**Hand-over after the visit to the city police, parks and squares division**

They want a wheeled security patrol robot. Night patrols in squares and car parks are short of staff, and a visible machine with cameras, red and blue strobes and a loudspeaker would cover the gaps. It goes to public tender at 100 a year. Price counts most, then repair by the city's own workshop, which wants to change any unit in the body without taking the bodywork off.

**Duty**
- 6 hours' patrol per charge at 24 V, averaging 160 W
- At least 1.5 m/s, ramps of 1 in 8, sills of 15 mm; now and then it will hit a kerb at full speed
- IP55, −10 to +40 °C

**Fit**
- Gates 700 mm wide; turns round in a 1.8 m aisle
- For their van: at most 1.1 m long, 1.65 m high and 90 kg
- Passes over loose objects 70 mm high
- Their charging docks press two contacts up from the ground, 60 mm apart

**Cameras**
- One zoom and one thermal camera, 0.5 kg each, at least 1.25 m up to see over car bonnets
- They turn round without end at 50°/s, and look from 40° down to 80° up
- All-round cameras and a 16-line lidar as well

**The public**
- People will sit on it: allow 100 kg
- It must not topple when the cameras are pushed sideways with 100 N
- A touch must stop it before it pushes anyone, in both directions and over its full width
- Without power it holds on the ramp, yet one officer can free it and push it away

**Battery**
- One officer changes it on the spot, lifting no more than 12 kg

**Money**
- The tender ceiling will be near €22,000, so parts and assembly must stay under €12,000.

Processes and suppliers are open.

**Design reasoning**

## What the streets ask of it

At the 90 kg limit the robot weighs 883 N.

- **Ramp:** 883 × 0.124 + 3% rolling drag = 136 N. On two driven wheels of 145 mm radius that is 9.9 N m each.
- **Sill:** with 221 N on a wheel and a 64 mm lever over a 15 mm edge, 14.2 N m each and a grip of 0.49. Pushing the rear wheels over it takes 441 × 66 / 137.5 = 212 N, or 15.4 N m each.
- **Kerb at 1.72 m/s:** I expect 70 kg, so 104 J. Shared by two wheels and given up in about 24 mm, it peaks at 2 × 52 / 0.024 = 4.3 kN a wheel. This is an estimate to be tested.
- **Energy:** 160 W × 6 h = 960 Wh, which is 40 Ah at 24 V. Ageing and frost may each take a fifth, so the pack needs 960 / 0.8² = 1,500 Wh. It has 84 cells of 3.6 V and 5 Ah, 7 in series: 60 Ah and 1,512 Wh. At about 70 g each they make up 5.9 of its 9.5 kg.

## Turning in an aisle, passing a gate

| Choice | Taken | Rejected, and why |
|---|---|---|
| Tail | Two omni wheels, 305 mm | Fixed tyres: dragging them round takes 0.8 × 441 N × 0.593 m = 209 N m; the front motors give 114 at peak. Castors this size with 50 mm trail sweep 405 mm each, 810 a pair as they swing round to reverse, too wide inside the gate |
| Drive | Gearless hub motors in front | Geared motors in the hull: they drag when pushed and need jointed shafts out to the sprung wheels |
| Camera height | Fixed mast | Telescopic: the fixed one stays under 1.65 m, so sliding seals gain nothing |
| Head drives | Steppers with worms | Servos with planetary gears: to hold without power each needs a brake, a cost that the price aim speaks against |
| Lower body | Rotational moulding | Injection moulding: a tool for an 847 mm body, spread over 100 a year |

The robot turns about the middle of its front axle. The price of omni wheels is 48 rollers, and sideways the tail climbs only what a 44 mm roller can.

## Wheels that must survive a kerb

Each wheel has a swing arm and a bought coil-over damper, with about 15 mm of travel each way. The arms turn on 25 mm cross shafts held in bosses on the frame. At the boss's face the kerb load bends a shaft with 4.3 kN × 154 mm = 662 N m, or 434 MPa. S355 would yield. Heat-treated 34CrNiMo6 yields at 900, and with the vertical loads added I estimate 510. The hollow motor shafts have it harder: where they enter the arm they take 4.3 kN × 103 mm = 443 N m, with the vertical loads an estimated 740 MPa. 42CrMo4, which yields at 750, would leave them no margin. A heavier robot also squashes its tyres further, so these loads grow only with the root of its mass: at the 80 kg that the pieces add up to, the motor shafts see about 790 MPa, and at 90 kg about 840. That leaves little, so a kerb trial at 90 kg must show whether they need to be thicker, with bearings and arms to suit, or the tyres softer.

The front arms are 180 mm long. At a grip of 0.8, braking pulls an arm down with a lever of 0.8 × 160 = 128 mm per newton of wheel load. A 120 mm arm would drop onto its stop.

## Torque, axis by axis

| Axis | Needs | Has |
|---|---|---|
| Drive wheel | 9.9 N m on the ramp, up to 15.4 on a sill | 14 rated, 30 peak, no reducer; the outer bearing sees an estimated 3.7 kN in a kerb strike, of 4.75 static, and about 4.2 at 90 kg |
| Pan | About 0.16 N m to bring an estimated 0.03 kg m² to 60°/s in 0.2 s, plus seal drag | 1.5 N m through 50:1 |
| Tilt | Two 0.5 kg cameras, taken at the pods' front, 50 mm off the axis: 0.5 N m | 1.5 N m through 50:1 |

The worm's lead angle of 3.6° is below its friction angle of about 7°, so the head holds without brakes. A 100 N shove on a pod, 150 mm out, makes 15 N m. A tolerance ring in each worm wheel slips at 5 N m and spares the teeth. A slip ring makes pan endless.

Spring-applied brakes of 30 N m hold the ramp, which asks 8 N m each. Latching hand levers free them, and a switch on each brake then stops the robot from driving.

## A low battery and a deck people sit on

The frame is a steel tub 200 mm wide. The battery lies in it between the axles and plugs itself into a floating connector as it rises on its belly plate. Four screws let it down, and it slides out between the wheels. The last screw would drop 10.6 kg on the officer's hands. So two straps with cam buckles, which come with the robot, first go under the plate and hook into four lugs on the tub's sides; they lower the plate and raise it again.

A 3 mm aluminium plate under the deck passes a sitter's weight through four feet, rubber buffers and props to the tub, about 245 N each when evenly shared.

The 95 × 3 mm mast has room for its leads and a 40 mm connector in its foot. At 100 N on the head it sees 67 N m, or 3.5 MPa.

## Materials and processes at 100 a year

| Pieces | Material | Process and what it asks |
|---|---|---|
| Tub, body carriers | S235, 2 mm | Laser cut, bent, welded; bosses reamed in line afterwards |
| Pivot shafts, axles | 34CrNiMo6 | Turned or ground from heat-treated bar; no welds |
| Swing arms | 6061-T6 | Milled from flat bar |
| Roller cores, treads | PA6, natural rubber | 4,800 cores a year pay for moulds; drafted rims |
| Roller brackets | 6061-T6 | Laser cut plate, reamed holes |
| Lower body | PA6 | Rotationally moulded, 4 mm, round corners |
| Top cover | ABS | Vacuum formed, 3.3 mm, 14 mm edges |
| Side panels | ABS | Laser cut flat |
| Hatch, lidar pedestal and cap | PA12 | Laser sintered, no tools |
| Mast | 6061-T6 | Tube with welded ends |
| Head sleeve, pods | 6063-T6 | Extruded with one void, sawn, machined |
| Worm, wheel | C45, phosphor bronze | Turned; hobbed |

Nylon swells by up to 0.9%. Over the panel studs' 607 mm that is 2.7 mm each way from the middle, so the studs float by 3.

Bought: battery, motors, brakes, dampers, tyres, wheel drive, computer, safety relay, lidar, cameras, strobes and the battery's two straps, which the model leaves out.

## Leads, assembly and repair

Motor leads leave through the hollow shafts and hang in a loop beside the tub. Mast leads run inside the tube and part at a connector in its foot.

Order: weld and coat the tub; hang arms and dampers; fit the loaded tray and mast stand; add wheels; lower the body; fit lidar, mast and head; press on the side panels; raise the battery. Behind each side panel an opening of 550 × 128 mm passes every unit on the tray. The ultrasonic sensors are screwed on from outside, and their leads have the slack to follow them out. Once its foot collar's three set screws are loosened and the collar is lifted, the mast leaves with six screws and one plug.

## Check against the brief

| Target | Verdict |
|---|---|
| 24 V, 160 W, 6 h | Not shown: with a fifth lost to ageing and a fifth to frost, 1,512 × 0.8² / 160 = 6.0 h, with nothing over. Both fifths are assumed; the cells' data must bear them out, or the pack needs more cells. A pack of 960 Wh would last that long only when new and in mild weather |
| 1.5 m/s | Met: 1.7 |
| Ramp 1 in 8 | Torque met; wet grip to be tested |
| 15 mm sill | Torque met; grip to be tested |
| Kerb strike | To be tested at 90 kg: the motor shafts see an estimated 840 MPa and yield at 900. If they bend, they must be thicker or the tyres softer |
| IP55, −10 to +40 °C | To be tested |
| 700 mm gate | Met: 636 over the tyres, 640 over the bumpers |
| 1.8 m aisle | Met: with the rear bumper's corners 0.824 m behind the axle and 0.320 m out, a full circle takes 2 × √(0.824² + 0.320²) = 1.77 m, which leaves only 16 mm a side. So it keeps to one side and swings its tail through the other; with the front corners 0.218 m ahead of the axle, that half turn takes 0.88 + √(0.218² + 0.320²) = 1.27 m |
| 1.1 m long | Met: 1,042 mm over the bumpers |
| 1.65 m high | Met: 1.39 m with the sun shades tilted up |
| 90 kg | Estimated at 70; a sum by pieces comes nearer 80. To be weighed |
| 70 mm objects | Met: 83 under the brakes, about 82 under the tow eye at full travel |
| Dock contacts | Met: 60 mm apart |
| Cameras, 0.5 kg each, 1.25 m up | Met: axis at 1.29 m |
| Pan 50°/s, endless | Met: 60 |
| Tilt −40 to +80° | Met: −45 to +90 |
| All-round cameras, lidar, strobes, loudspeaker | Fitted; the mast hides 31° behind the lidar |
| 100 kg sitter | To be tested |
| 100 N at the cameras | Met by sums on level ground, not shown on a ramp. Level: 687 N × 0.275 / 1.29 = 146 N, about 132 with the suspension leaning. Across a 1 in 8 ramp, with the centre of mass an estimated 0.4 m up: 687 × (0.273 − 0.05) / 1.29 = 119 N, about 105 leaning. That sets the stance and the mast: with the wheels 20 mm further in and the cameras 100 mm higher, the ramp would leave 687 × (0.253 − 0.05) / 1.39 = 100 N before any leaning. The 5 N to spare hang on an estimated height, so the centre of mass must be measured; if it lies higher, the wheels must move out |
| Touch stop | Missed forward at patrol speed. Both bumpers are 640 mm wide and span the wheels, but their 25 mm of foam stops the robot only from 0.3 m/s. It reverses no faster than that, but must then brake at 0.3² / (2 × 0.025) = 1.8 m/s² or more, which a trial on the ramp has to show. Forward, a safety-rated outdoor scanner must slow it first; where it sits, how far it must see and how it limits the wheel drive's speed are to be worked out |
| Holds unpowered, can be pushed | Brakes met: 30 N m each, with hand release, for the 8 that the ramp asks; wet grip as for the ramp. Once freed, it takes 3% × 883 = 26 N to push on the level and 136 N up the ramp |
| Battery change under 12 kg | Mass met: 9.5 + 1.1 kg; raising the pack with the straps from beside the robot is to be tested |
| Units changed with the body on | Met for the units on the tray and for the ultrasonic sensors, which glue would tie to the shell and two screws each hold from outside; the reach to speakers, buttons, isolator, dock block and bay connector is to be tested. Missed for the strobes: their screws sit under the top cover, which lifts off only once the mast is out, so they must be fixed from above instead |
| €12,000 | Not costed; served by worm drives, tool-free printed parts, a formed cover and a rotationally moulded body; the scanner, a costly part, the full-width bumpers and the dense cells work against it |

## It can still shove

The scanner isn't in the model that follows, and it holds up the release. A costing must follow before the tender.

design.py (build123d, millimetres) builds the pieces and their assembly, and ends with product, the parts list, where each made piece names the folder of its shop programs. Its other words: bodies: what moves as one, the first standing still; joins: how the copies of a body hold; joints: a tree, each at 0 in the pose drawn; stops: copies that meet at the end of a range; loops: pins that close a linkage; couples: gears, screws, belts and cables; rolls: how it runs on the floor; springs: their two ends; cables: drawn only; order: each copy with the way it comes from, and how far; show: about six seconds of the product at work; along: threaded on before the wire is fixed; planet: wheels on a carrier; bends: pressed aside as the other moves; yearly: how many are made in a year; spec: the ratings, loads, sizes and flows of such a product; drives: what moves each axis; tools: tool points with their payload. Part 1 of 5:

FILE: design.py
"""Outdoor patrol robot: two hub-motor wheels, two omni wheels, lidar, and a pan-tilt head on a mast.
x is to the robot's right, y forward, z up."""
import functools
import math

from build123d import *


# Stance
REAR_AXLE_Y, FRONT_AXLE_Y = -258, 335
OMNI_X, HUB_X = 280, 275  # so far out that a push on the cameras doesn't topple it across a ramp
OMNI_R, TYRE_R = 152.5, 145
MAST_Y = 162

# Body shell. Outlines are (y, z) from the side, the tail's notch is (x, z)
TAIL_Y, NOSE_Y, SKIRT_Z, FRONT_DECK_Z, ARCH_Z = -405, 442, 143, 625, 370
BODY_HALF, BULGE_HALF, TAIL_HALF, REAR_WELL_HALF, FRONT_WELL_HALF = 246, 263, 152, 215, 188
BODY_WALL, BODY_EDGE, BODY_COVE, NOSE_EDGE, ARCH_BEND = 4, 7, 6, 20, 60
MOULD_FLOOR_Z = 115  # the moulding's floor is cut off at the skirt
ROOF = [(TAIL_Y, 545), (-200, 578), (20, 603), (185, 608), (245, FRONT_DECK_Z)]  # under the top cover
NOSE = [(402, FRONT_DECK_Z), (NOSE_Y, 498)]
FLANK = [(TAIL_Y, 499), (-261, ARCH_Z), (-150, ARCH_Z), (-48, 268), (6, 268), (310, 415), (284, 498), (216, 616)]
REAR_ARCH = [(-150, ARCH_Z), (-98, 318)]
FRONT_ARCH = [(165, 273), (300, 381)]
TAIL_KNEE_Z, TAIL_SHOULDER_X = 303, 200
FENDER, FENDER_BEND = [(-325, 263), (-240, 325)], 50
SILL_HALF, SILL_Z, SILL_TOP_Z = 252, 198, 218
BUMPER_NOTCH_Y, BUMPER_NOTCH_Z = -368, 171
NOSE_NOTCH_Y = 428
TURRET = (210, 210, 40, 170, 50)  # the roof rises round the mast to keep water out: width, length, corner, y, slope
ROOF_HOLE, KERB_W, KERB_H, KERB_SINK, ROOF_GROMMET_HOLE = 142, 10, 15, 2, 8  # the kerb is drawn free, into roof and cover
SIDE_OPENING = [(y, z, 25) for y, z in ((-335, 465), (-275, 415), (215, 415), (215, 543), (-90, 543), (-335, 508))]  # behind each side panel; every unit on the tray passes it
AXLE_SLOT_W, AXLE_SLOT_Z = 72, 168
BODY_SCREW_YS, BODY_SCREW_Z = (-43, 125), 233
SONAR_W, SONAR_L, SONAR_PITCH, SONAR_PROBE = 24, 49, 25, 17
SONAR_FLANGE, SONAR_EAR = (41, 53, 2), 16.5  # it lies on the shell's outside
TAIL_SONAR, NOSE_SONAR = (118, 301), (160, 415)  # x, z
SIDE_SONARS = [(-360, 407), (396, 421)]  # y, z
SPEAKER_X, SPEAKER_Z, SPEAKER_PITCH = 80, 440, 76
SPEAKER_RIM, SPEAKER_EAR, SPEAKER_FOOT_D, SPEAKER_GAP, SOUND_HOLE = (70, 60), 14, 8, 2, 5  # its feet hold the gap that squeezes its gasket
STOP_X, STOP_Y, STOP_Z, BUTTON_HOLE = 120, 345, 560, 22.3  # one stop button on the nose and one on the left flank
POWER_BUTTON, ANTENNA = (-168, 364), (169, 343)
ANTENNA_D, ANTENNA_CIRCLE, ANTENNA_HOLE = 62, 64, 30
ANTENNA_LAND_D = 36  # it seats on the deck, inside its gasket

# Top cover and side panels
COVER_HALF, COVER_FRONT_Y, COVER_WALL, COVER_EDGE = 267, 258, 3.3, 14
DECK_Z, DECK_REAR, DECK_KNEE_Y, DECK_CREST_Y, DECK_LIP_Z = 639, (-367, 620), 60, 246, 630
DECK_SLOPE = math.degrees(math.atan2(DECK_Z - DECK_REAR[1], DECK_KNEE_Y - DECK_REAR[0]))
SEAM = [(TAIL_Y, 550), (-80, 604), (245, 622)]
DECK_HALVES = (214, 224, 240)  # half width of the deck at the seam's three stations
COVER_CORNER = (19, 40)
MAST_HOLE = 138
POST_X, POST_YS, POST_D = 195, (-320, 110), 24
DECK_PLATE, DECK_PLATE_Y, DECK_PLATE_HOLE = (260, 368, 3), -174, 30
PANEL_T, PANEL_GAP, PANEL_DROP = 3, 2, 7
STUDS = [(-362, 505), (-280, 541), (-165, 558), (-50, 569), (70, 569), (190, 569), (242, 510), (245, 440), (145, 390), (25, 390), (-95, 390), (-215, 392)]
STUD_D, STUD_BALL, STUD_BASE, STUD_HOLE, STUD_FLOAT = 6, (7.4, 6), (24, 1), 20, 3  # the nylon shell swells up to 0.9 % and the panel does not, so each stud floats
LEAD_HOLE = 16
LIDAR_SEAL, STROBE_SEAL = (5, 1.5, 6), (3, 0.7, 4)  # lead, squeeze and height of the head

# Hatch
HATCH_W, HATCH_H, HATCH_Z, HATCH_T, HATCH_GAP, LOCK_RISE = 220, 60, 222, 3, 0.8, 20
KNUCKLE_R, LUG_X, LUG_W, HATCH_PIN, LOCK_D, LOCK_AF, FRAME_T = 5, 98, 8, 2, 12, 10.6, 8

# Strobes, lidar
STROBE_X, STROBE_Y, STROBE_L, STROBE_W = 101, -194, 182, 110
STROBE_PAD, STROBE_BEZEL, STROBE_LENS, LENS_SCREW, LENS_SCREW_Z = 2.8, 15, 15, (70, 34), 24
STROBE_PITCH, STROBE_FOOT_D = 130, 11
LIDAR_Y, LIDAR_D, LIDAR_Z, LIDAR_H = 342, 88, 722, 84
PEDESTAL_W, PEDESTAL_L, PEDESTAL_R, PEDESTAL_H, PEDESTAL_WALL = 186, 118, 48, 53, 3
CONE_D, CONE_TOP_D, CONE_TOP_Z = 114, 104, 730
PEDESTAL_SCREW_X, LIDAR_PITCH = 70, 50
LIDAR_CAP_D, LIDAR_CAP_H = 112, 27

# Mast and camera ring
MAST_D, MAST_WALL, MAST_TOP_Z = 95, 3, 1116
FOOT_COLLAR_D, FOOT_COLLAR_H, FOOT_COLLAR_RIM, FOOT_COLLAR_TOP_D = 150, 28, 13, 114
RING_D, RING_COLLAR_H, RING_H, NECK_D, NECK_H = 125, 23, 72, 112, 18
RING_Z = MAST_TOP_Z + RING_COLLAR_H
WINDOW_W, WINDOW_H, WINDOW_Z, WINDOWS, FACET_DEPTH, FACET_Z = 24, 41, 40, 8, 2, 8

# Head, measured from the pan axis at the underside of its base
HEAD_Z = RING_Z + RING_H + NECK_H + 2
HEAD_W, HEAD_L, HEAD_H, HEAD_WALL, HEAD_CORNER, HEAD_PLATE = 104, 112, 117, 3, 6, 5
TILT_Z = 60
POD_X, POD_W, POD_H, POD_L, POD_WALL, POD_CORNER = 102.5, 88, 102, 100, 2.5, 6
POD_SCREW = (37.5, 36.5)
POD_COVER_T = 2
SHADE_T, SHADE_GAP, SHADE_BEND, SHADE_DROP, SHADE_REAR, SHADE_FRONT = 1.5, 4, 8, 41, -54, 80
SHADE_SCREW_YS, SHADE_SCREW_Z = (-16, 40), 30

# Omni wheel: each roller's crown is an arc of the wheel's circle
PAIRS = 12
BIG_R, BIG_HALF, SMALL_R, SMALL_HALF = 32.5, 20, 22, 16
GROOVE_W, GROOVE_DEPTH = 2, 2.5
OMNI_PHASE = 10
CAP_D, CAP_FACE, TRIM_T, CAP_ARMS_AT = 156, 31, 1.5, -14

# Drive wheel, measured outward from the middle of the tyre
TYRE_W, TYRE_SEAT_D, BEAD_HALF, TREAD_PITCHES, TREAD_DEPTH = 86, 152, 33, 30, 4
RIM_D, RIM_T, SPOKES, SPOKE_W = 174, 5, 8, 5

# Ball bearings: bore, outside, width. Shaft seals likewise
B6004, B6203, B6804, B625 = (20, 42, 12), (17, 40, 12), (20, 32, 7), (5, 16, 5)
HUB_SEAL, PAN_SEAL, TILT_SEAL = (20, 35, 7), (40, 52, 7), (20, 28, 4)
CIRCLIP_T, CIRCLIP_SLOT, CIRCLIP_STEP = 1.2, 1.3, 0.5  # DIN 471
BORE_CLIP_T, BORE_CLIP_SLOT, BORE_CLIP_D, BORE_CLIP_W = 1.75, 1.85, 44.5, 4.1  # DIN 472 for a 42 bore
WAVE_GAP, WAVE_FREE, WAVE_T = 1.2, 2.5, 0.3  # wave washers: height fitted and free, and their strip

# Foam gaskets are drawn free; spacers, feet, studs or set screws hold the gap that squeezes them by about a third
GASKET_T, GASKET_GAP, GASKET_SPACER_D, PANEL_GASKET_T, SPEAKER_GASKET_T, STROBE_PAD_T = 1.5, 1, 6, 3, 3, 4

# Inside the omni wheel
PIN_D, PIN_PLAY, BIG_PIN_D, BIG_PIN_L, SMALL_PIN_L = 6, 0.25, 8, 28, 45
BIG_CORE, SMALL_CORE = (27.5, 17, 8.5), (17, SMALL_HALF, SMALL_HALF)  # rim radius, half its length, half the hub's
CORE_WALL, CORE_DRAFT, CORE_RIBS, CORE_RIB, END_PLAY = 3, 0.3, 6, 2.4, 0.5
FORK_HALF, BRACKET_T, BRACKET_FOOT_R, BRACKET_SCREW_R = 22.5, 10, 64, 73
OMNI_FLANGE_D, OMNI_FLANGE_T, OMNI_BOSS_D, OMNI_IN, OMNI_OUT = 164, 8, 54, -27, 17
CAP_CIRCLE, CAP_SEAT, CAP_SKIRT = 84, -3, 17

# Inside the drive wheel
ROTOR_D, ROTOR_BORE, STATOR_D, STACK = 134, 122, 121, (-31, -3)
DRUM_FLOOR, DRUM_FACE, DRUM_BOSS_D, DRUM_BOSS = 2, 6, 46, 18
DRUM_CIRCLE, DRUM_SCREWS, DISH = 143, 6, [(75, 38), (52, 16, 60), (30, 9)]
STATOR_HUB, COVER_FLOOR, COVER_T, ENCODER_CIRCLE = (-35, -9), -37, 3.5, 50
COVER_BOSS_D, COVER_END, HEX_AF, HEX_END = 56, -62, 50, -42.5  # the boss's hexagon drives the brake's disc
FIXED_BEARING = (-41 - B6004[2], -41)  # each of its rings lies between a shoulder and a circlip, so it takes the wheel's side force both ways
BRAKE_D, BRAKE_FACE, BRAKE_BACK, BRAKE_NECK_D, BRAKE_FOOT_T, BRAKE_SCREW = 124, -42, -62, 64, 6, (11, 16)
DISC_D, DISC, BRAKE_GAP = 108, (-47.7, -43.7), 0.2
LEVER_RING, LEVER_ZS, LEVER_W, LEVER_L, LEVER_THROW = (56, 59.5), (-57, -53), 12, 145, 30  # the brake's hand release
RELEASE_SWITCH, RELEASE_GAP, RELEASE_PLUNGER, RELEASE_LEAD = (21, 72, 13), 3, (4, 67), (3.2, 56)  # width, reach and depth; to the lever; diameter and reach; its lead's groove and angle
TYRE_STRETCH, BEAD_SQUEEZE = 1.5, 1  # the tyre is drawn free: so much under its seat and over each flange
AXLE_D, AXLE_FLAT, AXLE_LIP, AXLE_COLLAR_D, AXLE_BORE, STATOR_SEAT_D = 20, 8, 2, 26, 10, 22
KEY_W, KEY_L, KEY_DEPTH, KEY_AT = 6, 20, 3.5, -22  # DIN 6885
LEAD_SLOT_W, LEAD_SLOT, LEAD_CHANNEL_R = 8, (-34, -13), 17  # where the motor's leads enter the shaft

# Suspension, measured from an arm's pivot as (along, up)
ARM_X, ARM_W, ARM_BOSS_R, ARM_NOSE, AXLE_DROP, EYE_DROP = 150, 44, 21, 26, 15, 9
REAR_ARM, FRONT_ARM = (120, 72, 5), (180, 101, 9)  # axle, damper's eye and top. The front ones are long, so that braking doesn't jack them
CLAMP_W, CLAMP_T, CLAMP_SCREWS, CLAMP_GAP = 42, 8, (12, 17), 0.5
PIVOT_D, BUSH_D, BUSH_L, BUSH_FLANGE_D, BUSH_FLANGE_T = 25, 28, 16.5, 35, 1.5  # a kerb met at full speed stresses the pivot shaft to 510 MPa
BOSS_D, BOSS_SPIGOT_D, BOSS_SCREW_AT, PIVOT_WASHER = 34, 30, 16, (35, 8.4, 2)
DAMPER_L, DAMPER_STROKE, DAMPER_TOP, BUMP_RUBBER = 125, 18, 84, (18, 11)
EYE_D, EYE_W, EYE_PIN, JOURNAL_D, JOURNAL_L, DAMPER_BAR_D, EYE_POCKET = 20, 15.6, 8, 14, 16, 24, 36
SPRING_D, SPRING_WIRE, SPRING_SEAT, SPRING_L, PISTON_Z, PISTON_T = 36, 4, 26, 78, 50, 6

# Frame
SHEET_T, SHEET_BEND = 2, 2
TUB_HALF, TUB_REAR, TUB_FRONT, TUB_Z, TUB_TOP, TUB_LIP = 100, -370, 434, 138, 333, 125
TRAY_Z, TRAY_YS, LIP_SCREW_X, TRAY_SCREW_YS = TUB_TOP + SHEET_T, (-372, 433), 113, (-190, 300, 410)
PROP_YS, PROP_D, BUFFER, BUFFER_SQUEEZE = (-335, -40), 16, (20, 20), 3  # props carry the roof on rubber buffers
TRAY_GAP, APRON_T, APRON_LAP, APRON_SQUEEZE = 5, 8, 10, 2  # to the body shell, and the apron that closes it
CARRIER_H, CARRIER_WEB, CARRIER_LEG, MOUNT = 40, 20, 36, (20, 15)  # rubber mounts take up the scatter of the moulded shell
BATTERY, BATTERY_Y, BATTERY_FEET = (190, 250, 115), 10, (65, 75)  # the bay's walls guide it onto its connector
BATTERY_SOCKET, BAY_Y, BAY_NOSE, BAY_GAP = (104, 28, 10), 55, (92, 16, 9), 1.5  # the pack has no leads: it plugs itself in as it rises
BAY_FRAME, BAY_TERMINALS, BAY_SCREW_X = (124, 28, 10.5), (80, 16, 8), 56
BRIDGE_W, BRIDGE_FLANGE, BRIDGE_PLAY = 44, 14, 2
BATTERY_PLAY, BELLY_L, BELLY_SCREW = 3, 348, (70, 162)  # the pack is let down to the ground and drawn out between the wheels
BUMPER_Z, BUMPER_SCREW_X, TOW_EYE = 152, 70, (107, -392)
TOW_LUG_W, TOW_LUG_T, TOW_LUG_ROOT = 22, 6, (76, -335)  # the lug is welded under the tub
STRAP_LUG, STRAP_YS, STRAP_Z, STRAP_HOLE = (20, 4), (-95, 55), 150, 10  # the straps that let the battery down hook in here
BUMPER, BUMPER_CORNER, BEAM_SCREW_X = (640, 36, 44), 25, 190  # one stands ahead of the tyres and one behind the omni wheels, over their full width
BEAM_L, BEAM_T, BEAM_H, BEAM_LEAD_HOLE, STAY_D, STAY_BORE, STAY_L = 634, 8, 40, 10, 24, 7, 75  # a beam stays more than the 25 of ISO 13854 from the wheels
BUMPER_LEAD_Z = BUMPER_Z + 5
DOCK, DOCK_Y, DOCK_SCREW_X, DOCK_CONTACT, DOCK_CONTACT_X = (120, 40, 14), 395, 45, (40, 30), 30
SOCKET_X, SWITCH_X, SWITCH_BODY, SWITCH_STUD = -45, 45, (44, 36), (12, 16)  # behind the hatch
GROMMET_HOLE, TRAY_GROMMETS, TUB_GROMMET = 32, [(-20, -185), (30, -185), (0, 287), (-45, 287), (45, 287), (16, BAY_Y)], (385, 263)
DRAIN_HOLE, DRAINS = 8, [(0, -350), (-175, -205), (175, -205), (-150, 405), (150, 405)]
STAND_FOOT, STAND_SCREW_Y, STAND_HOLE, STAND_TOP_T, STAND_BORE = (250, 150, 10), 62, 7, 8, 70
COLUMN_PORT = (36, 70)  # diameter and height of the cable port
MAST_SOCKET_D, MAST_SOCKET_FLANGE, MAST_SOCKET_PITCH, MAST_SOCKET_ZS, HARNESS_PLUG = 32, (40, 3), 31.75, (-20, 19), (40, (7, 53))  # MIL-DTL-38999, shell 21
STAND_Z = FRONT_DECK_Z - BODY_WALL
MAST_FLANGE_D, MAST_FLANGE_T, MAST_SOCKET, MAST_CIRCLE = 136, 10, 6, 118
PLUG_LIP, PLUG_STEP, PLUG_L, PLUG_CIRCLE, PLUG_BORE = 4, 2.2, 14, 78, 50
COLLAR_SCREW_Z, COLLAR_SCREW_ANGLES = 7, (45, 165, 285)
COLLAR_PLAY, O_RING_Z, O_RING_CORD, O_RING_SLOT = 0.6, 20, 3, 4
MAST_LEAD_L, MAST_LEAD_ANGLE, MAST_LEAD_BLEND = 3, 20, 2  # lead-in for the foot collar's O-ring, ISO 3601-2

# Units on the tray: size, place, half the pitch of the screws through its foot, and the sockets on top
COMPUTER = ((190, 130, 56), (0, -272), (60, 58), {**{name: (-80, 51 - 17 * k) for k, name in enumerate(("board", "router", "imu", "camera 1", "camera 2", "camera 3", "camera 4"))},
                                                  **{name: (80, 51 - 17 * k) for k, name in enumerate(("supply", "audio", "microphone", "fan"))}})
CONVERTER = ((56, 74, 32), (70, -122), (20, 28), dict(out=(0, -28), supply=(0, 28)))
ROUTER = ((104, 72, 26), (-45, -10), (45, 0), dict(computer=(-38, -22), thermal=(-38, 22), zoom=(-19, 22), lidar=(0, 22), antenna=(38, 22), supply=(38, -22)))
WHEEL_DRIVE = ((97, 150, 31), (171, 5), (41, 50), dict(left=(-22, 64), right=(22, 64), minus=(-38, 22), plus=(-38, -10), control=(0, -64)))
CONTACTOR = ((50, 44, 56), (70, -35), (17, 0), dict(supply=(-14, 10), out=(14, 10), coil=(0, -13)))
FUSE = ((28, 66, 24), (70, 42), (0, 26), dict(supply=(0, -13), out=(0, 13)))
BOARD_FUSE = ((20, 56, 20), (26, -10), (0, 21), dict(supply=(0, 9), out=(0, -9)))
PRECHARGE_FUSE = ((56, 20, 20), (70, -70), (21, 0), dict(bus=(9, 0), board=(-9, 0)))
SAFETY_RELAY = ((76, 56, 45), (-180, -48), (32, 0), dict(buttons=(-18, 16), left=(0, 16), right=(18, 16), control=(0, -16), rail=(18, -16)))
IMU = ((44, 32, 16), (-45, 60), (15, 0), dict(usb=(0, 0)))
AMPLIFIER = ((56, 84, 26), (-165, 35), (0, 34), dict(supply=(-16, -18), line=(16, -18), left=(-16, 18), right=(16, 18)))
UNIT_FOOT_T, SOCKET_H, FAN, FAN_PITCH = 3, 6, (80, 25), 71.5
POWER_BOARD, POWER_BOARD_AT, HEAD_BOARD, BOARD_T, BOARD_MARGIN, STANDOFF_L = (170, 110), (-50, -107), (50, 92), 1.6, 4, 8

# Plugs on the two boards, from a board's middle
POWER_PLUGS = {**{name: (x, 48) for name, x in {"left sonar": -68, "power button": -55, "drive": -39, "mast": -19, "lamps": 11, "front bumper": 23, "left brake": 36, "right brake": 49, "stop": 66}.items()},
               **{name: (x, -48) for name, x in {"computer": -68, "right sonar": -52, "red strobe": -36, "blue strobe": -20, "rear bumper": 14, "contactor": 30, "precharge": 46}.items()},
               "supply": (77, -14), "converter": (77, 20), "battery": (-77, -20), "charger": (-77, -4), "relay": (-77, 12)}
INLET_PEG, INLET_PEG_D = (3.5, -5.6), 1.8  # the peg of the supply's plug, Molex Mega-Fit 76829-0102
HEAD_PLUGS = {"left camera": (-8, 41), "right camera": (8, 41), "tilt motor": (-11, 31), "tilt home": (-16, -17), "pan home": (-14, -28), "pan motor": (14, -28), "slip ring": (0, -40)}

# Inside the camera ring, from its underside
RING_BORE, RING_CEILING, RING_CIRCLE, COLLAR_FLOOR = 104, 67, 114.5, 6
CARRIER_AF, CARRIER_CIRCLE, MODULE_SCREW = 64, 82, 11
PANE_R, PANE_T, PANE_LAND = 57, 3, 2.5
WEB_Z, WEB_T, WEB_HUB_D, WEB_SPOKE = 34, 4, 18, 3  # a web in the carrier holds the socket of the slip ring's lead
RING_PLUG_D, RING_PLUG_ZS, RING_SOCKET_ZS, RING_THREAD = 12, (4, 34), (-12, 10), 10  # the plug passes the spindle's bore

# Inside the head
MODULE, TEETH, WORM_PD, GEAR_W, GEAR_BACKLASH, PRESSURE_ANGLE = 0.8, 50, 12.8, 8, 0.04, 20
LEAD_ANGLE = math.degrees(math.atan(MODULE / WORM_PD))
WHEEL_PD = MODULE * TEETH / math.cos(math.radians(LEAD_ANGLE))
CENTRES = (WHEEL_PD + WORM_PD) / 2
WORM_HEIGHT, WORM_HALF, WORM_SCREW_AT, WHEEL_HUB_D, WHEEL_HUB_END, CLUTCH = 19, 9, 16, 28, -10, (22, 10)
VANE_R, VANE_T, VANE_H, VANE_SCREW_AT, VANE_CORNER = 18.5, 1.5, 7, 4, 3
TILT_RANGE, STOP_R, STOP_SPARE, STOP_HEAD_D = [-45, 90], 38, 2, 8.5  # screw heads meet so many degrees past each end of the range
STEPPER, STEPPER_L, STEPPER_PITCH, STEPPER_PILOT, STEPPER_SHAFT, STEPPER_FACE = 35, 25, 26, 22, 5, 23  # NEMA 14
TAIL_WALL, TAIL_TOP, MOTOR_WALL_T, BRACKET_BASE_T, BRACKET_FEET, HOME_SCREW = (-20.5, -14), 10, 3, 6, [(-5, -11), (11, -11)], (-17.5, -11)
MESH_HOLE, MESH_POCKET = 3.8, (7, 2)  # a bracket's screws float in these, so that it is set to the mesh on a mandrel
SPINDLE_D, SPINDLE_BORE, SPINDLE_FLAT, SPINDLE_TOP, SPINDLE_FLANGE, SPINDLE_CIRCLE = 19.98, 12.5, 9, 37, (74, 4), 62
SPINDLE_PILOT, PAN_HUB_END, PAN_FLANGE, PAN_SPIGOT, PAN_CIRCLE = 23, -18, (60, 4), 38, 50
CARTRIDGE_D, CARTRIDGE_IN, CARTRIDGE_FLANGE, CARTRIDGE_CIRCLE = 43, 8.5, (60, 5), 50
TILT_BORE, TILT_SLOT, TILT_SLOT_X, FLAT_W = 12, (8, 30), 16, 6
HEAD_PORT, PORT_R = (46.5, 50.5), 3.5
POD_HUB_D, POD_HUB_L, POD_HUB_FLANGE, POD_HUB_CIRCLE, POD_HUB_SCREW_AT = 30, 14, (46, 4), 38, 9
POD_RAIL, CAMERA_DROP, CAMERA_SCREW_YS, POD_WINDOW_D, POD_GLASS_D = 5.5, 30, (-10, 25), 44, 52
POD_CAMERAS = [(44, -25, 40), (50, -42, 42)]  # thermal and zoom: width, rear end, lens
SHELF_X, SHELF_Y, SHELF_FOOT_Y, HEAD_BOARD_Z = 16, 51, 36, 62
FIT, PRESS = 0.05, 0.02  # play of a spigot, taken off the shaft; grip of a seat on a pin, key or bearing ring
LIGHT_PRESS, BOND, LEAD_IN = 0.01, 0.03, 0.5  # grip on the thin bearings of the head; play for retaining compound; chamfer of a bore
EDGE_BREAK = 0.3  # cut edges that a hand meets are tumbled, or chamfered by so much on the mill


# ---------------------------------------------------------------- features that many pieces share
PITCH = {2: 0.4, 2.5: 0.45, 3: 0.5, 4: 0.7, 5: 0.8, 6: 1, 8: 1.25}
CLEAR = {3: 3.4, 4: 4.5, 5: 5.5, 6: 6.6, 8: 9}
CLINCH_HOLE = {3: 4.2, 4: 5.4, 5: 6.4, 6: 8.7}
SINK = {3: 6.72, 4: 8.96}  # heads of ISO 10642
UP = (Align.CENTER, Align.CENTER, Align.MIN)
DOWN = (Align.CENTER, Align.CENTER, Align.MAX)
X, Y, Z = Vector(1, 0, 0), Vector(0, 1, 0), Vector(0, 0, 1)


def polar(r, angle):
    return r * math.cos(math.radians(angle)), r * math.sin(math.radians(angle))


def circle_of(d, count, start=0):
    return [polar(d / 2, start + 360 * k / count) for k in range(count)]


def corners(a, b, x=0, y=0):
    return [(x + i * a, y + j * b) for i in (-1, 1) for j in (-1, 1)]


def along(points, u):
    """The height of a chain of straight lines at u; its ends run on."""
    (u0, v0), (u1, v1) = next((pair for pair in zip(points, points[1:]) if u <= pair[1][0]), points[-2:])
    return v0 + (v1 - v0) * (u - u0) / (u1 - u0)


def facing(point, normal, x_dir=None):
    """A place whose z points along the normal."""
    return Plane(point, x_dir=x_dir, z_dir=normal).location


def outline(points, plane=Plane.XY, grow=0):
    """A sketch through corner points. A third number rounds that corner, or chamfers it if negative."""
    with BuildSketch() as sketch:
        Polygon(*[p[:2] for p in points], align=None)
        for u, v, size in (p for p in points if len(p) == 3):
            corner = sketch.vertices().sort_by_distance((u, v))[0]
            fillet(corner, size) if size > 0 else chamfer(corner, -size)
        if grow:
            offset(amount=grow, kind=Kind.INTERSECTION)
    return plane * sketch.sketch


def turn(profile, mode=Mode.ADD):
    """Revolves a half section (radius, z) about z."""
    revolve(outline(profile, Plane.XZ), Axis.Z, mode=mode)


def slab(points, plane, start, end, grow=0, mode=Mode.ADD):
    extrude(outline(points, plane.offset(start), grow), end - start, dir=plane.z_dir, mode=mode)


def ring(outside, bore, z0, z1):
    turn([(bore / 2, z0), (outside / 2, z0), (outside / 2, z1), (bore / 2, z1)])


def on(z, points):
    return [Pos(x, y, z) for x, y in points]


def drill(places, d, depth):
    """Holes that go down the z of each place."""
    with Locations(*places):
        Cylinder(d / 2, depth, align=DOWN, mode=Mode.SUBTRACT)


def tap(places, d, depth):
    """Blind threads, drilled two and a half pitches deeper."""
    drill(places, d, depth)
    drill(places, d - PITCH[d], depth + 2.5 * PITCH[d])


def sink(places, d, depth):
    drill(places, CLEAR[d], depth)
    with Locations(*places):
        Cone(CLEAR[d] / 2, SINK[d] / 2, (SINK[d] - CLEAR[d]) / 2, align=DOWN, mode=Mode.SUBTRACT)


def bore_in(places, d, depth):
    """Bores with a lead-in."""
    drill(places, d, depth)
    with Locations(*places):
        Cone(d / 2, d / 2 + LEAD_IN, LEAD_IN, align=DOWN, mode=Mode.SUBTRACT)


def window(place, w, h, r, depth, mode=Mode.SUBTRACT):
    """A rounded rectangle, taken down the z of its place."""
    with BuildSketch() as sketch:
        RectangleRounded(w, h, r) if 2 * r < min(w, h) else SlotOverall(max(w, h), min(w, h), rotation=90 * (h > w))
    extrude(place * sketch.sketch, -depth, mode=mode)


def sheet_section(points, t, r):
    """A bent strip: points run along its outside at (u, v), and the metal lies to their left."""
    ways = [(Vector(b) - Vector(a)).normalized() for a, b in zip(points, points[1:])]
    near, far = [], []
    for point, a, b in zip(points, [ways[0], *ways], [*ways, ways[-1]]):
        inner, left = Vector(point) + Z.cross(a + b) * (t / (1 + a.dot(b))), a.cross(b).Z
        near.append((*point, r + t * (left > 0)) if left else point)
        far.append((inner.X, inner.Y, r + t * (left < 0)) if left else (inner.X, inner.Y))
    return near + far[::-1]


def creases(shape, hollow):
    """The sharp edges of a solid: those in a hollow, or those that stand out."""
    sides, found = {}, []
    for face in shape.faces():
        for edge in face.edges():
            sides.setdefault(edge, []).append(face)
    for edge, faces in sides.items():
        point = edge @ 0.5
        a, b = faces[0].normal_at(point), faces[-1].normal_at(point)
        if a.dot(b) < 0.9995 and shape.is_inside(point + (a - b).normalized() * 0.2) == hollow:
            found.append(edge)
    return found


# ---------------------------------------------------------------- standard parts
def hex_socket(top, across, depth):
    with BuildSketch(Plane.XY.offset(top)) as sketch:
        RegularPolygon(across / 2, 6, major_radius=False)
    extrude(sketch.sketch, -depth, mode=Mode.SUBTRACT)


def shank(d, length):
    return [(0, -length), (d / 2, -length, -min(0.12 * d, 0.6))]


def make_cap_screw(d, length):
    head, key = {3: (5.5, 2.5), 4: (7, 3), 5: (8.5, 4), 6: (10, 5)}[d]
    with BuildPart() as screw:
        turn([*shank(d, length), (d / 2, 0), (head / 2, 0), (head / 2, d, -0.1 * d), (0, d)])
        hex_socket(d, key, 0.55 * d)
    return screw.part


def make_button_screw(d, length):
    head, high, key = {3: (5.7, 1.65, 2), 4: (7.6, 2.2, 2.5), 5: (9.5, 2.75, 3), 6: (10.5, 3.3, 4), 8: (14, 4.4, 5)}[d]
    with BuildPart() as screw:
        turn([*shank(d, length), (d / 2, 0), (head / 2, 0), (head / 2, 0.15 * high), (0.4 * head, 0.6 * high), (0.22 * head, high), (0, high)])
        hex_socket(high, key * 0.9, 0.6 * high)
    return screw.part


def make_sunk_screw(d, length):
    with BuildPart() as screw:
        turn([*shank(d, length), (d / 2, (d - SINK[d]) / 2), (SINK[d] / 2, 0), (0, 0)])
        hex_socket(0, d / 2 + 0.5, 0.44 * d)
    return screw.part


def make_set_screw(d, length):
    with BuildPart() as screw:
        turn([*shank(d, length), (d / 2, 0), (0, 0)])
        hex_socket(0, d / 2, 0.39 * length)
    return screw.part


def make_tapping_screw(d, length):
    with BuildPart() as screw:
        turn([(0, -length), (0.1 * d, -length), (d / 2, 0.8 * d - length), (d / 2, 0), (0.95 * d, 0), (0.95 * d, 0.45 * d), (0.62 * d, 0.83 * d), (0, 0.83 * d)])
        for angle in (0, 90):
            window(Pos(0, 0, 0.83 * d) * Rot(0, 0, angle), d, 0.2 * d, 0.05, 0.4 * d)
    return screw.part


def make_dowel(d, length):
    with BuildPart() as pin:
        turn([(0, 0), (d / 2, 0, -0.1 * d), (d / 2, length, -0.1 * d), (0, length)])
    return pin.part


def make_ring(outside, bore, z0, z1):
    """Washers, spacers, standoffs, inserts and other plain rings."""
    with BuildPart() as plain:
        ring(outside, bore, z0, z1)
    return plain.part


def make_clinch_nut(d):
    body, high = {4: (7.9, 2), 5: (8.7, 2), 6: (11, 4)}[d]
    with BuildPart() as nut:
        ring(body, d, 0, high)
        ring(CLINCH_HOLE[d], d, -0.9, 0)
    return nut.part


def make_nut(d, across, high):
    with BuildPart() as nut:
        with BuildSketch():
            RegularPolygon(across / 2, 6, major_radius=False)
            Circle(d / 2, mode=Mode.SUBTRACT)
        extrude(amount=high)
    return nut.part


def make_bearing_ring(size, outer):
    bore, outside, wide = size
    split = round(bore + 0.32 * (outside - bore), 1)
    return make_ring(outside, split + 0.6, 0, wide) if outer else make_ring(split, bore, 0, wide)


def make_seal(size):
    bore, outside, wide = size
    with BuildPart() as seal:
        turn([(bore / 2, 0), (bore / 2 + 1.5, 0), (bore / 2 + 2, wide - 1.5), (outside / 2 - 1.2, wide - 1.5), (outside / 2 - 1.2, 0), (outside / 2, 0), (outside / 2, wide), (bore / 2 + 0.7, wide)])
    return seal.part


def make_circlip(d):
    with BuildPart() as clip:
        ring(d + 3.6, d - 2 * CIRCLIP_STEP, 0, CIRCLIP_T)
        window(Pos(0, d / 2, CIRCLIP_T), 3, 10, 0.5, CIRCLIP_T)
    return clip.part


def make_bore_circlip():
    with BuildPart() as clip:
        ring(BORE_CLIP_D, BORE_CLIP_D - 2 * BORE_CLIP_W, 0, BORE_CLIP_T)
        window(Pos(0, BORE_CLIP_D / 2, BORE_CLIP_T), 8, 14, 0.5, BORE_CLIP_T)
    return clip.part


def circlip_groove(d, z):
    turn([(d / 2 - CIRCLIP_STEP, z), (d, z), (d, z + CIRCLIP_SLOT), (d / 2 - CIRCLIP_STEP, z + CIRCLIP_SLOT)], Mode.SUBTRACT)


def make_wave_washer(bore):
    """Three waves, drawn as fitted."""
    with BuildPart() as washer:
        ring(bore + 4.2, bore + 0.2, 0, WAVE_GAP)
        for k in range(6):
            with PolarLocations(bore / 2, 1, 60 * k), Locations((0, 0, WAVE_T if k % 2 else -WAVE_T)):
                Box(bore, 0.3 * bore, WAVE_GAP, align=UP, mode=Mode.SUBTRACT)
    return washer.part


def make_o_ring(bore, cord):
    with BuildPart() as seal:
        Torus((bore + cord) / 2, cord / 2)
    return seal.part


def make_grommet():
    r = GROMMET_HOLE / 2
    with BuildPart() as grommet:
        turn([(r - 2, -2), (r + 2, -2), (r + 2, 0), (r, 0), (r, SHEET_T), (r + 2, SHEET_T), (r + 2, SHEET_T + 2), (r - 2, SHEET_T + 2)])
    return grommet.part


def make_drain():
    """A duckbill in the tray, whose underside is z = 0: water runs out, and spray shuts it."""
    r, top = DRAIN_HOLE / 2, SHEET_T + 0.8
    with BuildPart() as drain:
        turn([(r - 1, top), (r + 2, top, -0.5), (r + 2, SHEET_T), (r, SHEET_T), (r, 0), (r + 1, 0), (r, -2), (1.5, -12), (0.7, -12), (r - 1, -2)])  # its slit is drawn round
    return drain.part


def make_rubber_mount():
    """A bobbin with a thread in its top, which is z = 0, and a stud below."""
    d, high = MOUNT
    with BuildPart() as mount:
        turn([*shank(5, high + 10), (2.5, -high), (d / 2, -high), (d / 2, 0), (0, 0)])
        drill([Pos()], 5, 7)
    return mount.part


def make_buffer():
    d, high = BUFFER
    with BuildPart() as buffer:
        turn([*shank(5, 10), (2.5, 0), (d / 2, 0), (0.4 * d, high, 6), (0, high)])
    return buffer.part


# ---------------------------------------------------------------- body
def seam_z(y):
    """Height of the top cover's edge: a parabola through the seam's stations."""
    return sum(z * math.prod((y - b) / (a - b) for b, _ in SEAM if b != a) for a, z in SEAM)


def deck_z(y):
    return min(DECK_Z, along([DECK_REAR, (DECK_KNEE_Y, DECK_Z)], y))


def roof_place(x, y):
    return facing((x, y, along(ROOF, y)), (0, along(ROOF, y) - along(ROOF, y + 1), 1), X)


@functools.cache
def hull(inset=0):
    """The closed moulding, or with an inset the room inside it."""
    low, aft, fore, wide = MOULD_FLOOR_Z - 40, TAIL_Y - 20, NOSE_Y + 20, BULGE_HALF + 20
    high = FRONT_DECK_Z + 28
    with BuildPart() as flank:
        slab([(aft, low), (fore, low), (fore, high + 60), (aft, high + 60)], Plane.YZ, BODY_HALF - inset, wide)
        peak = along([p[::-1] for p in FLANK[-2:]], high)
        slab([(aft, along(FLANK[:2], aft)), *FLANK[1:-1], (peak, high), (aft, high)], Plane.YZ, 0, wide, -inset, Mode.SUBTRACT)
        sill = [(200, low), (SILL_HALF, low), (SILL_HALF, SILL_Z), (200, along([(BODY_HALF, SILL_TOP_Z), (SILL_HALF, SILL_Z)], 200))]
        slab(sill, Plane.XZ, -FRONT_ARCH[0][0] - 10, -REAR_ARCH[1][0] + 10, -inset, Mode.SUBTRACT)
    with BuildPart() as notch:
        slab([(TAIL_HALF, low), (wide, low), (wide, ARCH_Z), (TAIL_SHOULDER_X, ARCH_Z), (TAIL_HALF, TAIL_KNEE_Z)], Plane.XZ, 0, -aft, inset)
        slab([(aft, low), (FENDER[0][0], low), *FENDER, (FENDER[1][0], high), (aft, high)], Plane.YZ, 0, wide, inset, Mode.INTERSECT)
    with BuildPart() as half:
        slab([(TAIL_Y, MOULD_FLOOR_Z), *ROOF, *NOSE, (NOSE_Y, MOULD_FLOOR_Z)], Plane.YZ, 0, BULGE_HALF - inset, -inset)
        add([flank.part, notch.part], mode=Mode.SUBTRACT)
        slab([(aft, low), (aft, ARCH_Z), *REAR_ARCH, (REAR_ARCH[1][0], low)], Plane.YZ, REAR_WELL_HALF - inset, wide, inset, Mode.SUBTRACT)
        slab([(FRONT_ARCH[0][0], low), *FRONT_ARCH, (fore, FRONT_ARCH[1][1]), (fore, low)], Plane.YZ, FRONT_WELL_HALF - inset, wide, inset, Mode.SUBTRACT)
        seen = lambda hollow: [e for e in creases(half.part.solid(), hollow) if e.center().X > 1 and e.center().Z > MOULD_FLOOR_Z + inset + 1]
        across = lambda point: half.edges().filter_by(Axis.X).sort_by_distance((BODY_HALF - 15, *point))[0]
        fillet([across(REAR_ARCH[0]), across(FRONT_ARCH[0]), across(FRONT_ARCH[1])], ARCH_BEND + inset)
        fillet([across(point) for point in NOSE], NOSE_EDGE - inset)
        fillet(half.edges().filter_by(Axis.X).sort_by_distance(((TAIL_HALF + REAR_WELL_HALF) / 2, *FENDER[0]))[0], FENDER_BEND - inset)
        fillet(seen(True), BODY_COVE + inset)
        fillet(seen(False), BODY_EDGE - 0.8 * inset)  # the melt gathers in the corners
        mirror(about=Plane.YZ)
        add(turret(inset))
    return half.part


def turret(inset):
    wide, long, corner, y, slope = TURRET
    less = inset * math.tan(math.radians(slope / 2))
    with BuildPart() as raised:
        with BuildSketch(Plane.XY.offset(FRONT_DECK_Z - inset)), Locations((0, y)):
            RectangleRounded(wide - 2 * less, long - 2 * less, corner - less)
        extrude(amount=-30, taper=slope - 90)
        fillet(raised.edges().group_by(Axis.Z)[-1], BODY_EDGE - 0.8 * inset)
    return raised.part


SONARS = [*(facing((s * TAIL_SONAR[0], TAIL_Y, TAIL_SONAR[1]), -Y, X) for s in (-1, 1)),
          *(facing((s * NOSE_SONAR[0], NOSE_Y, NOSE_SONAR[1]), Y, X) for s in (-1, 1)),
          *(facing((s * BODY_HALF, y, z), X * s, Y) for s in (-1, 1) for y, z in SIDE_SONARS)]
SONAR_EARS = [(s * SONAR_EAR, 0) for s in (-1, 1)]
SONAR_SCREWS = [place * Pos(*ear) for place in SONARS for ear in SONAR_EARS]
BODY_SCREWS = [facing((s * BODY_HALF, y, BODY_SCREW_Z), X * s) for s in (-1, 1) for y in BODY_SCREW_YS]
STUD_PLACES = [facing((s * BULGE_HALF, y, z), X * s) for s in (-1, 1) for y, z in STUDS]
SPEAKERS = [facing((s * SPEAKER_X, NOSE_Y, SPEAKER_Z), Y, X) for s in (-1, 1)]
SPEAKER_FEET = [(s * SPEAKER_PITCH / 2, 0) for s in (-1, 1)]
SPEAKER_SCREWS = [place * Pos(*foot) for place in SPEAKERS for foot in SPEAKER_FEET]
SOUND_HOLES = [place * Pos(*p) for place in SPEAKERS for p in [(0, 0), *circle_of(20, 6), *circle_of(40, 12), (0, (SPEAKER_RIM[1] - SOUND_HOLE) / 2)]]  # the lowest drains the cone
STOP = facing((STOP_X, along([p[::-1] for p in NOSE[::-1]], STOP_Z), STOP_Z), (0, NOSE[0][1] - NOSE[1][1], NOSE[1][0] - NOSE[0][0]), X)
BUTTONS = [STOP, facing((-BODY_HALF, STOP_Y, STOP_Z), -X), Pos(*POWER_BUTTON, FRONT_DECK_Z), facing((0, NOSE_Y, SPEAKER_Z), Y)]  # the last is the microphone
POSTS = [roof_place(s * POST_X, y) for y in POST_YS for s in (-1, 1)]
DECK_FEET = [roof_place(s * LIP_SCREW_X, y) for y in PROP_YS for s in (-1, 1)]
ROOF_GROMMETS = [roof_place(s * STROBE_X, STROBE_Y) for s in (-1, 1)]
PEDESTAL_SCREWS = [(s * PEDESTAL_SCREW_X, LIDAR_Y) for s in (-1, 1)]
ANTENNA_EARS = circle_of(ANTENNA_CIRCLE, 6, 20)
ANTENNA_SCREWS = [(ANTENNA[0] + x, ANTENNA[1] + y) for x, y in ANTENNA_EARS]
STROBES = [Pos(s * STROBE_X, STROBE_Y, deck_z(STROBE_Y)) * Rot(DECK_SLOPE, 0, 0) for s in (-1, 1)]
STROBE_FEET = [(s * STROBE_PITCH / 2, 0) for s in (-1, 1)]
STROBE_SCREWS = [place * Pos(*foot) for place in STROBES for foot in STROBE_FEET]
DECK_PLATE_PLACE = Pos(0, DECK_PLATE_Y, deck_z(DECK_PLATE_Y)) * Rot(DECK_SLOPE, 0, 0) * Pos(0, 0, -COVER_WALL - DECK_PLATE[2])


def make_body():
    through = BODY_WALL + 1
    with BuildPart() as body:
        add(hull())
        add(hull(BODY_WALL), mode=Mode.SUBTRACT)
        skirt = [(TAIL_Y - 9, 0), (TAIL_Y - 9, BUMPER_NOTCH_Z), (BUMPER_NOTCH_Y, BUMPER_NOTCH_Z), (BUMPER_NOTCH_Y, SKIRT_Z),
                 (NOSE_NOTCH_Y, SKIRT_Z), (NOSE_NOTCH_Y, BUMPER_NOTCH_Z), (NOSE_Y + 9, BUMPER_NOTCH_Z), (NOSE_Y + 9, 0)]
        slab(skirt, Plane.YZ, -300, 300, mode=Mode.SUBTRACT)
        for y in (REAR_AXLE_Y, FRONT_AXLE_Y):
            window(facing((300, y, AXLE_SLOT_Z - 50), X, Y), AXLE_SLOT_W, 100 + AXLE_SLOT_W, AXLE_SLOT_W / 2, 600)
        drill([Pos(0, MAST_Y, FRONT_DECK_Z)], ROOF_HOLE, through)
        drill(ROOF_GROMMETS, ROOF_GROMMET_HOLE, through)
        slab(SIDE_OPENING, Plane.YZ, -300, 300, mode=Mode.SUBTRACT)
        window(facing((0, TAIL_Y, HATCH_Z), -Y, X), HATCH_W + 2 * HATCH_GAP, HATCH_H + 2 * HATCH_GAP, 2.5, through)
        for place in SONARS:
            window(place, SONAR_W + 1, SONAR_L + 1, SONAR_W, through)
        drill(SONAR_SCREWS, 1.8, through)
        drill(BODY_SCREWS, CLEAR[6], through)
        drill(STUD_PLACES, STUD_HOLE, through)
        drill(SPEAKER_SCREWS, CLEAR[5], through)
        drill(SOUND_HOLES, SOUND_HOLE, through)
        drill(BUTTONS, BUTTON_HOLE, through)
        drill(POSTS, CLEAR[6], through)
        drill(on(FRONT_DECK_Z, PEDESTAL_SCREWS), CLEAR[6], through)
        drill([Pos(0, LIDAR_Y, FRONT_DECK_Z), Pos(*ANTENNA, FRONT_DECK_Z)], ANTENNA_HOLE, through)
        drill(on(FRONT_DECK_Z, ANTENNA_SCREWS), 1.8, through)
    return body.part

@functools.cache
def canopy(inset=0):
    """The top cover's form, running on past its trimmed edge: a deck between two shoulders that narrow toward the nose."""
    low, sections = SEAM[0][1] - 22, []
    for y in (TAIL_Y - 30, SEAM[1][0], COVER_FRONT_Y + 40):
        shoulder = [(along([(s[0], half) for s, half in zip(SEAM, DECK_HALVES)], y), deck_z(y)), (COVER_HALF, seam_z(y))]
        (x0, z0), (x1, z1) = [(x, along(shoulder, x) - inset * math.hypot(1, along(shoulder, 1) - along(shoulder, 0))) for x in (195, COVER_HALF + 22)]
        sections.append(outline([(-x1, 450), (x1, 450), (x1, z1), (x0, z0), (-x0, z0), (-x1, z1)], Plane.XZ.offset(-y)))
    tail, lip = [SEAM[0], DECK_REAR], [(DECK_CREST_Y, DECK_Z), (COVER_FRONT_Y, DECK_LIP_Z)]
    side = [(TAIL_Y - 15, along(tail, TAIL_Y - 15)), DECK_REAR, (DECK_KNEE_Y, DECK_Z, 1500), lip[0], (COVER_FRONT_Y + 30, along(lip, COVER_FRONT_Y + 30)), (COVER_FRONT_Y + 30, 460), (TAIL_Y - 15, 460)]
    with BuildPart() as form:
        loft(sections)
        slab(side, Plane.YZ, -300, 300, -inset, Mode.INTERSECT)
        fillet([e for e in creases(form.part.solid(), False) if abs(e.center().X) < COVER_HALF + 15 and TAIL_Y < e.center().Y < COVER_FRONT_Y + 20 and e.center().Z > low], COVER_EDGE - inset)
    return form.part


COVER_PLAN = [(-COVER_HALF, TAIL_Y), (COVER_HALF, TAIL_Y), (COVER_HALF, COVER_FRONT_Y - COVER_CORNER[1]), (COVER_HALF - COVER_CORNER[0], COVER_FRONT_Y),
              (COVER_CORNER[0] - COVER_HALF, COVER_FRONT_Y), (-COVER_HALF, COVER_FRONT_Y - COVER_CORNER[1])]


def make_top_cover():
    with BuildPart() as cover:
        add(canopy())
        slab(COVER_PLAN, Plane.XY, SEAM[0][1] - PANEL_DROP + 1, 700, mode=Mode.INTERSECT)
        add(canopy(COVER_WALL), mode=Mode.SUBTRACT)
        drill([Pos(0, MAST_Y, DECK_Z)], MAST_HOLE, 10)
        drill(STROBES, LEAD_HOLE, 10)
        drill(STROBE_SCREWS, CLEAR[4], 10)
    return cover.part


def make_side_panel():
    """Lies flat: its x is the robot's y, its y the robot's z."""
    top = [(y, seam_z(y) - PANEL_DROP) for y in (FLANK[-1][0], SEAM[1][0], TAIL_Y + 1)]
    with BuildPart() as panel:
        with BuildSketch() as sketch:
            with BuildLine():
                Polyline(top[2], (TAIL_Y + 1, FLANK[0][1]), *FLANK[1:-1], top[0])
                ThreePointArc(*top)
            make_face()
            for point, radius in ((FLANK[1], 6), (FLANK[2], ARCH_BEND), (FLANK[3], 10), (FLANK[4], 20), (FLANK[5], 20), (FLANK[6], 100)):
                fillet(sketch.vertices().sort_by_distance(point)[0], radius)
        extrude(amount=PANEL_T)
    return panel.part


def pillar(y, under, foot=0):
    """Stands square to the body's roof, its foot so far above it, and ends so far under the deck's face."""
    slope = math.radians(DECK_SLOPE * (y < DECK_KNEE_Y))
    deck = roof_place(0, y).inverse() * Plane((0, y, deck_z(y) - under / math.cos(slope)), z_dir=(0, -math.sin(slope), math.cos(slope))).location
    with BuildPart() as post:
        with Locations((0, 0, foot)):
            Cylinder(POST_D / 2, 90, align=UP)
        split(bisect_by=Plane(deck), keep=Keep.BOTTOM)
    return post.part


def make_post(y):
    """Bonded under the deck. It stands on a rubber mount, which shears as the nylon roof swells under the ABS cover."""
    with BuildPart() as post:
        add(pillar(y, COVER_WALL, MOUNT[1]))
        drill([Pos(0, 0, MOUNT[1]) * Rot(180, 0, 0)], 6, 11)
    return post.part


def make_deck_foot(y):
    """Bonded under the deck plate; it stands over a prop."""
    with BuildPart() as foot:
        add(pillar(y, COVER_WALL + DECK_PLATE[2]))
        drill([Pos(0, 0, 90)], POST_D - 8, 90)
    return foot.part


def make_deck_plate():
    """Bonded under the deck with an elastic glue, it takes someone's weight to the props."""
    wide, long, thick = DECK_PLATE
    with BuildPart() as plate:
        window(Pos(0, 0, thick), wide, long, 12, thick, Mode.ADD)
        drill(on(thick, [(s * x, STROBE_Y - DECK_PLATE_Y) for s in (-1, 1) for x in (STROBE_X, STROBE_X - STROBE_PITCH / 2)]), DECK_PLATE_HOLE, thick)
    return plate.part


def ball_stud(mode):
    """z = 0 is the shell's outside."""
    ball, depth = STUD_BALL
    turn([(0, PANEL_GAP), (STUD_D / 2, PANEL_GAP), (STUD_D / 2, -depth), (0, -depth)], mode)
    with Locations((0, 0, -depth)):
        Sphere(ball / 2, mode=mode)


def make_panel_stud():
    """It pulls out of its socket by hand, as often as the panel comes off."""
    base, thick = STUD_BASE
    with BuildPart() as stud:
        turn([(0, PANEL_GAP), (base / 2, PANEL_GAP), (base / 2, PANEL_GAP - thick), (0, PANEL_GAP - thick)])
        ball_stud(Mode.ADD)
    return stud.part


def make_stud_socket():
    """Blind, so that no rain passes it. Its cup stands free on the floor and follows the stud."""
    r, rim, floor = STUD_HOLE / 2, PANEL_GAP - STUD_BASE[1], -2 * STUD_BALL[1]
    cup = r - 2 - STUD_FLOAT
    with BuildPart() as socket:
        turn([(0, 0), (cup, 0), (cup, floor), (r - 2, floor), (r - 2, rim), (r + 2.5, rim), (r + 2.5, 0), (r, 0), (r, -BODY_WALL), (r + 1.2, -BODY_WALL), (r, -BODY_WALL - 3), (r, floor - 2, -1), (0, floor - 2)])
        ball_stud(Mode.SUBTRACT)
    return socket.part


def make_panel_gasket():
    """Of the softest foam, which the studs squeeze without bowing the panel. It lies as the panel does."""
    with BuildPart() as gasket:
        slab(SIDE_OPENING, Plane.XY, 0, PANEL_GASKET_T, 9)
        slab(SIDE_OPENING, Plane.XY, 0, PANEL_GASKET_T, 2, Mode.SUBTRACT)
    return gasket.part


def make_roof_kerb():
    """A strip stuck round the mast's hole in the roof; the top cover squeezes it all round."""
    return make_ring(ROOF_HOLE + 2 + 2 * KERB_W, ROOF_HOLE + 2, 0, KERB_H)


def make_lead_seal(hole, lead, squeeze, high):
    """Closes the shell's roof round a lead."""
    r = hole / 2 + squeeze
    with BuildPart() as seal:
        turn([(lead / 2, -BODY_WALL), (r, -BODY_WALL, -1), (r, 0), (r + 4, 0), (r + 4, high, 3), (lead / 2, high)])
    return seal.part


# The hatch and its frame: x across, y up, z outward from the tail's face
HATCH = facing((0, TAIL_Y, HATCH_Z), -Y, X)
HINGE = (KNUCKLE_R - HATCH_H / 2, -KNUCKLE_R)
FRAME_BACK = -BODY_WALL - FRAME_T
CAM_FACE = FRAME_BACK - END_PLAY


def make_hatch():
    with BuildPart() as hatch:
        window(Pos(0, KNUCKLE_R / 2), HATCH_W, HATCH_H - KNUCKLE_R, 2, HATCH_T, Mode.ADD)
        with Locations((0, *HINGE)):
            Cylinder(KNUCKLE_R, HATCH_W, rotation=(0, 90, 0))
        for s in (-1, 1):
            window(Pos(s * LUG_X, HINGE[0], -1.6) * Pos(0, -2), LUG_W + 1, 14, 0.5, 12)
            drill([facing((s * HATCH_W / 2, *HINGE), X * s)], HATCH_PIN + 0.3, 26)
        with BuildSketch() as double_d, Locations((0, LOCK_RISE)):
            Circle(LOCK_D / 2 + 0.2)
            Rectangle(LOCK_AF + 0.4, 2 * LOCK_D, mode=Mode.INTERSECT)
        extrude(double_d.sketch, -HATCH_T, mode=Mode.SUBTRACT)
    return hatch.part


def make_hatch_frame():
    """Bonded behind the tail with an elastic glue, which gives as the shell swells."""
    with BuildPart() as frame:
        window(Pos(0, 0, -BODY_WALL), HATCH_W + 26, HATCH_H + 26, 6, FRAME_T, Mode.ADD)
        window(Pos(0, -1, -BODY_WALL), HATCH_W + 2, HATCH_H, 1, FRAME_T)
        for s in (-1, 1):
            window(Pos(s * 80, HATCH_H / 2 - 1, -HATCH_T), 30, 3, 0.5, 1 + FRAME_T, Mode.ADD)
            lug = [(HINGE[0] + 3, HINGE[1] + 3, 2.9), (HINGE[0] + 3, FRAME_BACK - 3), (HINGE[0] - 12, FRAME_BACK - 3), (HINGE[0] - 12, FRAME_BACK),
                   (HINGE[0] - 3, FRAME_BACK), (HINGE[0] - 3, HINGE[1] + 3, 2.9)]
            slab(lug, Plane.YZ, s * LUG_X - LUG_W / 2, s * LUG_X + LUG_W / 2)
            drill([facing((s * (LUG_X + LUG_W / 2), *HINGE), X * s)], HATCH_PIN + 0.1, LUG_W)
            drill([facing((s * (HATCH_W / 2 + 13), *HINGE), X * s)], HATCH_PIN + 1, 12)
    return frame.part


def make_lock_barrel():
    with BuildPart() as barrel:
        turn([(4.1, 1), (7, 1, -0.6), (7, 0), (LOCK_D / 2, 0), (LOCK_D / 2, FRAME_BACK + 0.5), (4.1, FRAME_BACK + 0.5)])
        with GridLocations(LOCK_AF + 2, 0, 2, 1):
            Box(2, LOCK_D, -FRAME_BACK, align=DOWN, mode=Mode.SUBTRACT)
    return barrel.part


def make_lock_plug():
    with BuildPart() as plug:
        turn([(0, 1), (4, 1), (4, CAM_FACE), (0, CAM_FACE)])
        window(Pos(0, 0, CAM_FACE), 5.6, 5.6, 0.6, SHEET_T - 0.2, Mode.ADD)
        window(Pos(0, 0, 1), 1.2, 5.5, 0.3, 3)
        drill([Pos(0, 0, CAM_FACE - SHEET_T) * Rot(180, 0, 0)], 4, 7.5)
    return plug.part


def make_lock_cam():
    with BuildPart() as cam:
        window(Pos(0, 6, SHEET_T), 12, 24, 6, SHEET_T, Mode.ADD)
        window(Pos(0, 0, SHEET_T), 5.8, 5.8, 0.3, SHEET_T)
    return cam.part


def make_sonar():
    """Two probes flush with the flange, which is screwed to the shell from outside; z = 0 is the shell's face."""
    wide, long, thick = SONAR_FLANGE
    with BuildPart() as sonar:
        window(Pos(0, 0, thick), wide, long, 12, thick, Mode.ADD)
        window(Pos(), SONAR_W, SONAR_L, SONAR_W, BODY_WALL, Mode.ADD)
        window(Pos(0, 0, -BODY_WALL), SONAR_W - 2, SONAR_L - 2, SONAR_W, 12, Mode.ADD)
        with Locations((0, SONAR_PITCH / 2, thick), (0, -SONAR_PITCH / 2, thick)):
            Cylinder(SONAR_PROBE / 2 + 1.5, 2.5, align=DOWN, mode=Mode.SUBTRACT)
            Cylinder(SONAR_PROBE / 2 - 0.5, 2.5, align=DOWN)
        drill(on(thick, SONAR_EARS), 2.6, thick)
    return sonar.part


def speaker_flange(bore):
    with BuildSketch() as flange:
        Circle(SPEAKER_RIM[0] / 2)
        SlotCenterToCenter(SPEAKER_PITCH, SPEAKER_EAR)
        Circle(bore / 2, mode=Mode.SUBTRACT)
    return flange.sketch


def make_speaker():
    """Its rim is z = 0. Two feet pass through the gasket and seat on the shell."""
    cone = SPEAKER_RIM[1] / 2
    with BuildPart() as speaker:
        turn([(cone, 0), (cone + 3, 0), (cone + 3, -5), (22, -20), (22, -34), (0, -34), (0, -10), (10, -12)])
        extrude(speaker_flange(SPEAKER_RIM[1] + 2), -6)
        with Locations(*SPEAKER_FEET):
            Cylinder(SPEAKER_FOOT_D / 2, SPEAKER_GAP, align=UP)
        drill(on(SPEAKER_GAP, SPEAKER_FEET), 4, SPEAKER_GAP + 6)
    return speaker.part


def make_speaker_gasket():
    with BuildPart() as gasket:
        extrude(speaker_flange(SPEAKER_RIM[1]), SPEAKER_GASKET_T)
        drill(on(SPEAKER_GASKET_T, SPEAKER_FEET), SPEAKER_FOOT_D + 0.2, SPEAKER_GASKET_T)
    return gasket.part


def make_panel_unit(head):
    """A switch or socket for a 22 mm hole; head is its half section above the panel."""
    with BuildPart() as unit:
        turn([*head, (11, 0), (11, -14), (10, -14), (10, -36), (0, -36)])
    return unit.part


STOP_HEAD = [(0, 28), (20, 28, 6), (20, 18), (10, 16), (10, 8), (14.5, 8), (14.5, 0)]
BUTTON_HEAD = [(0, 2), (8, 2), (8, 1), (9, 1), (9, 3), (12.5, 3, -1.5), (12.5, 0)]
SOCKET_HEAD = [(0, 2), (8, 2), (8, 10), (10, 10), (10, 3), (14, 3), (14, 0)]
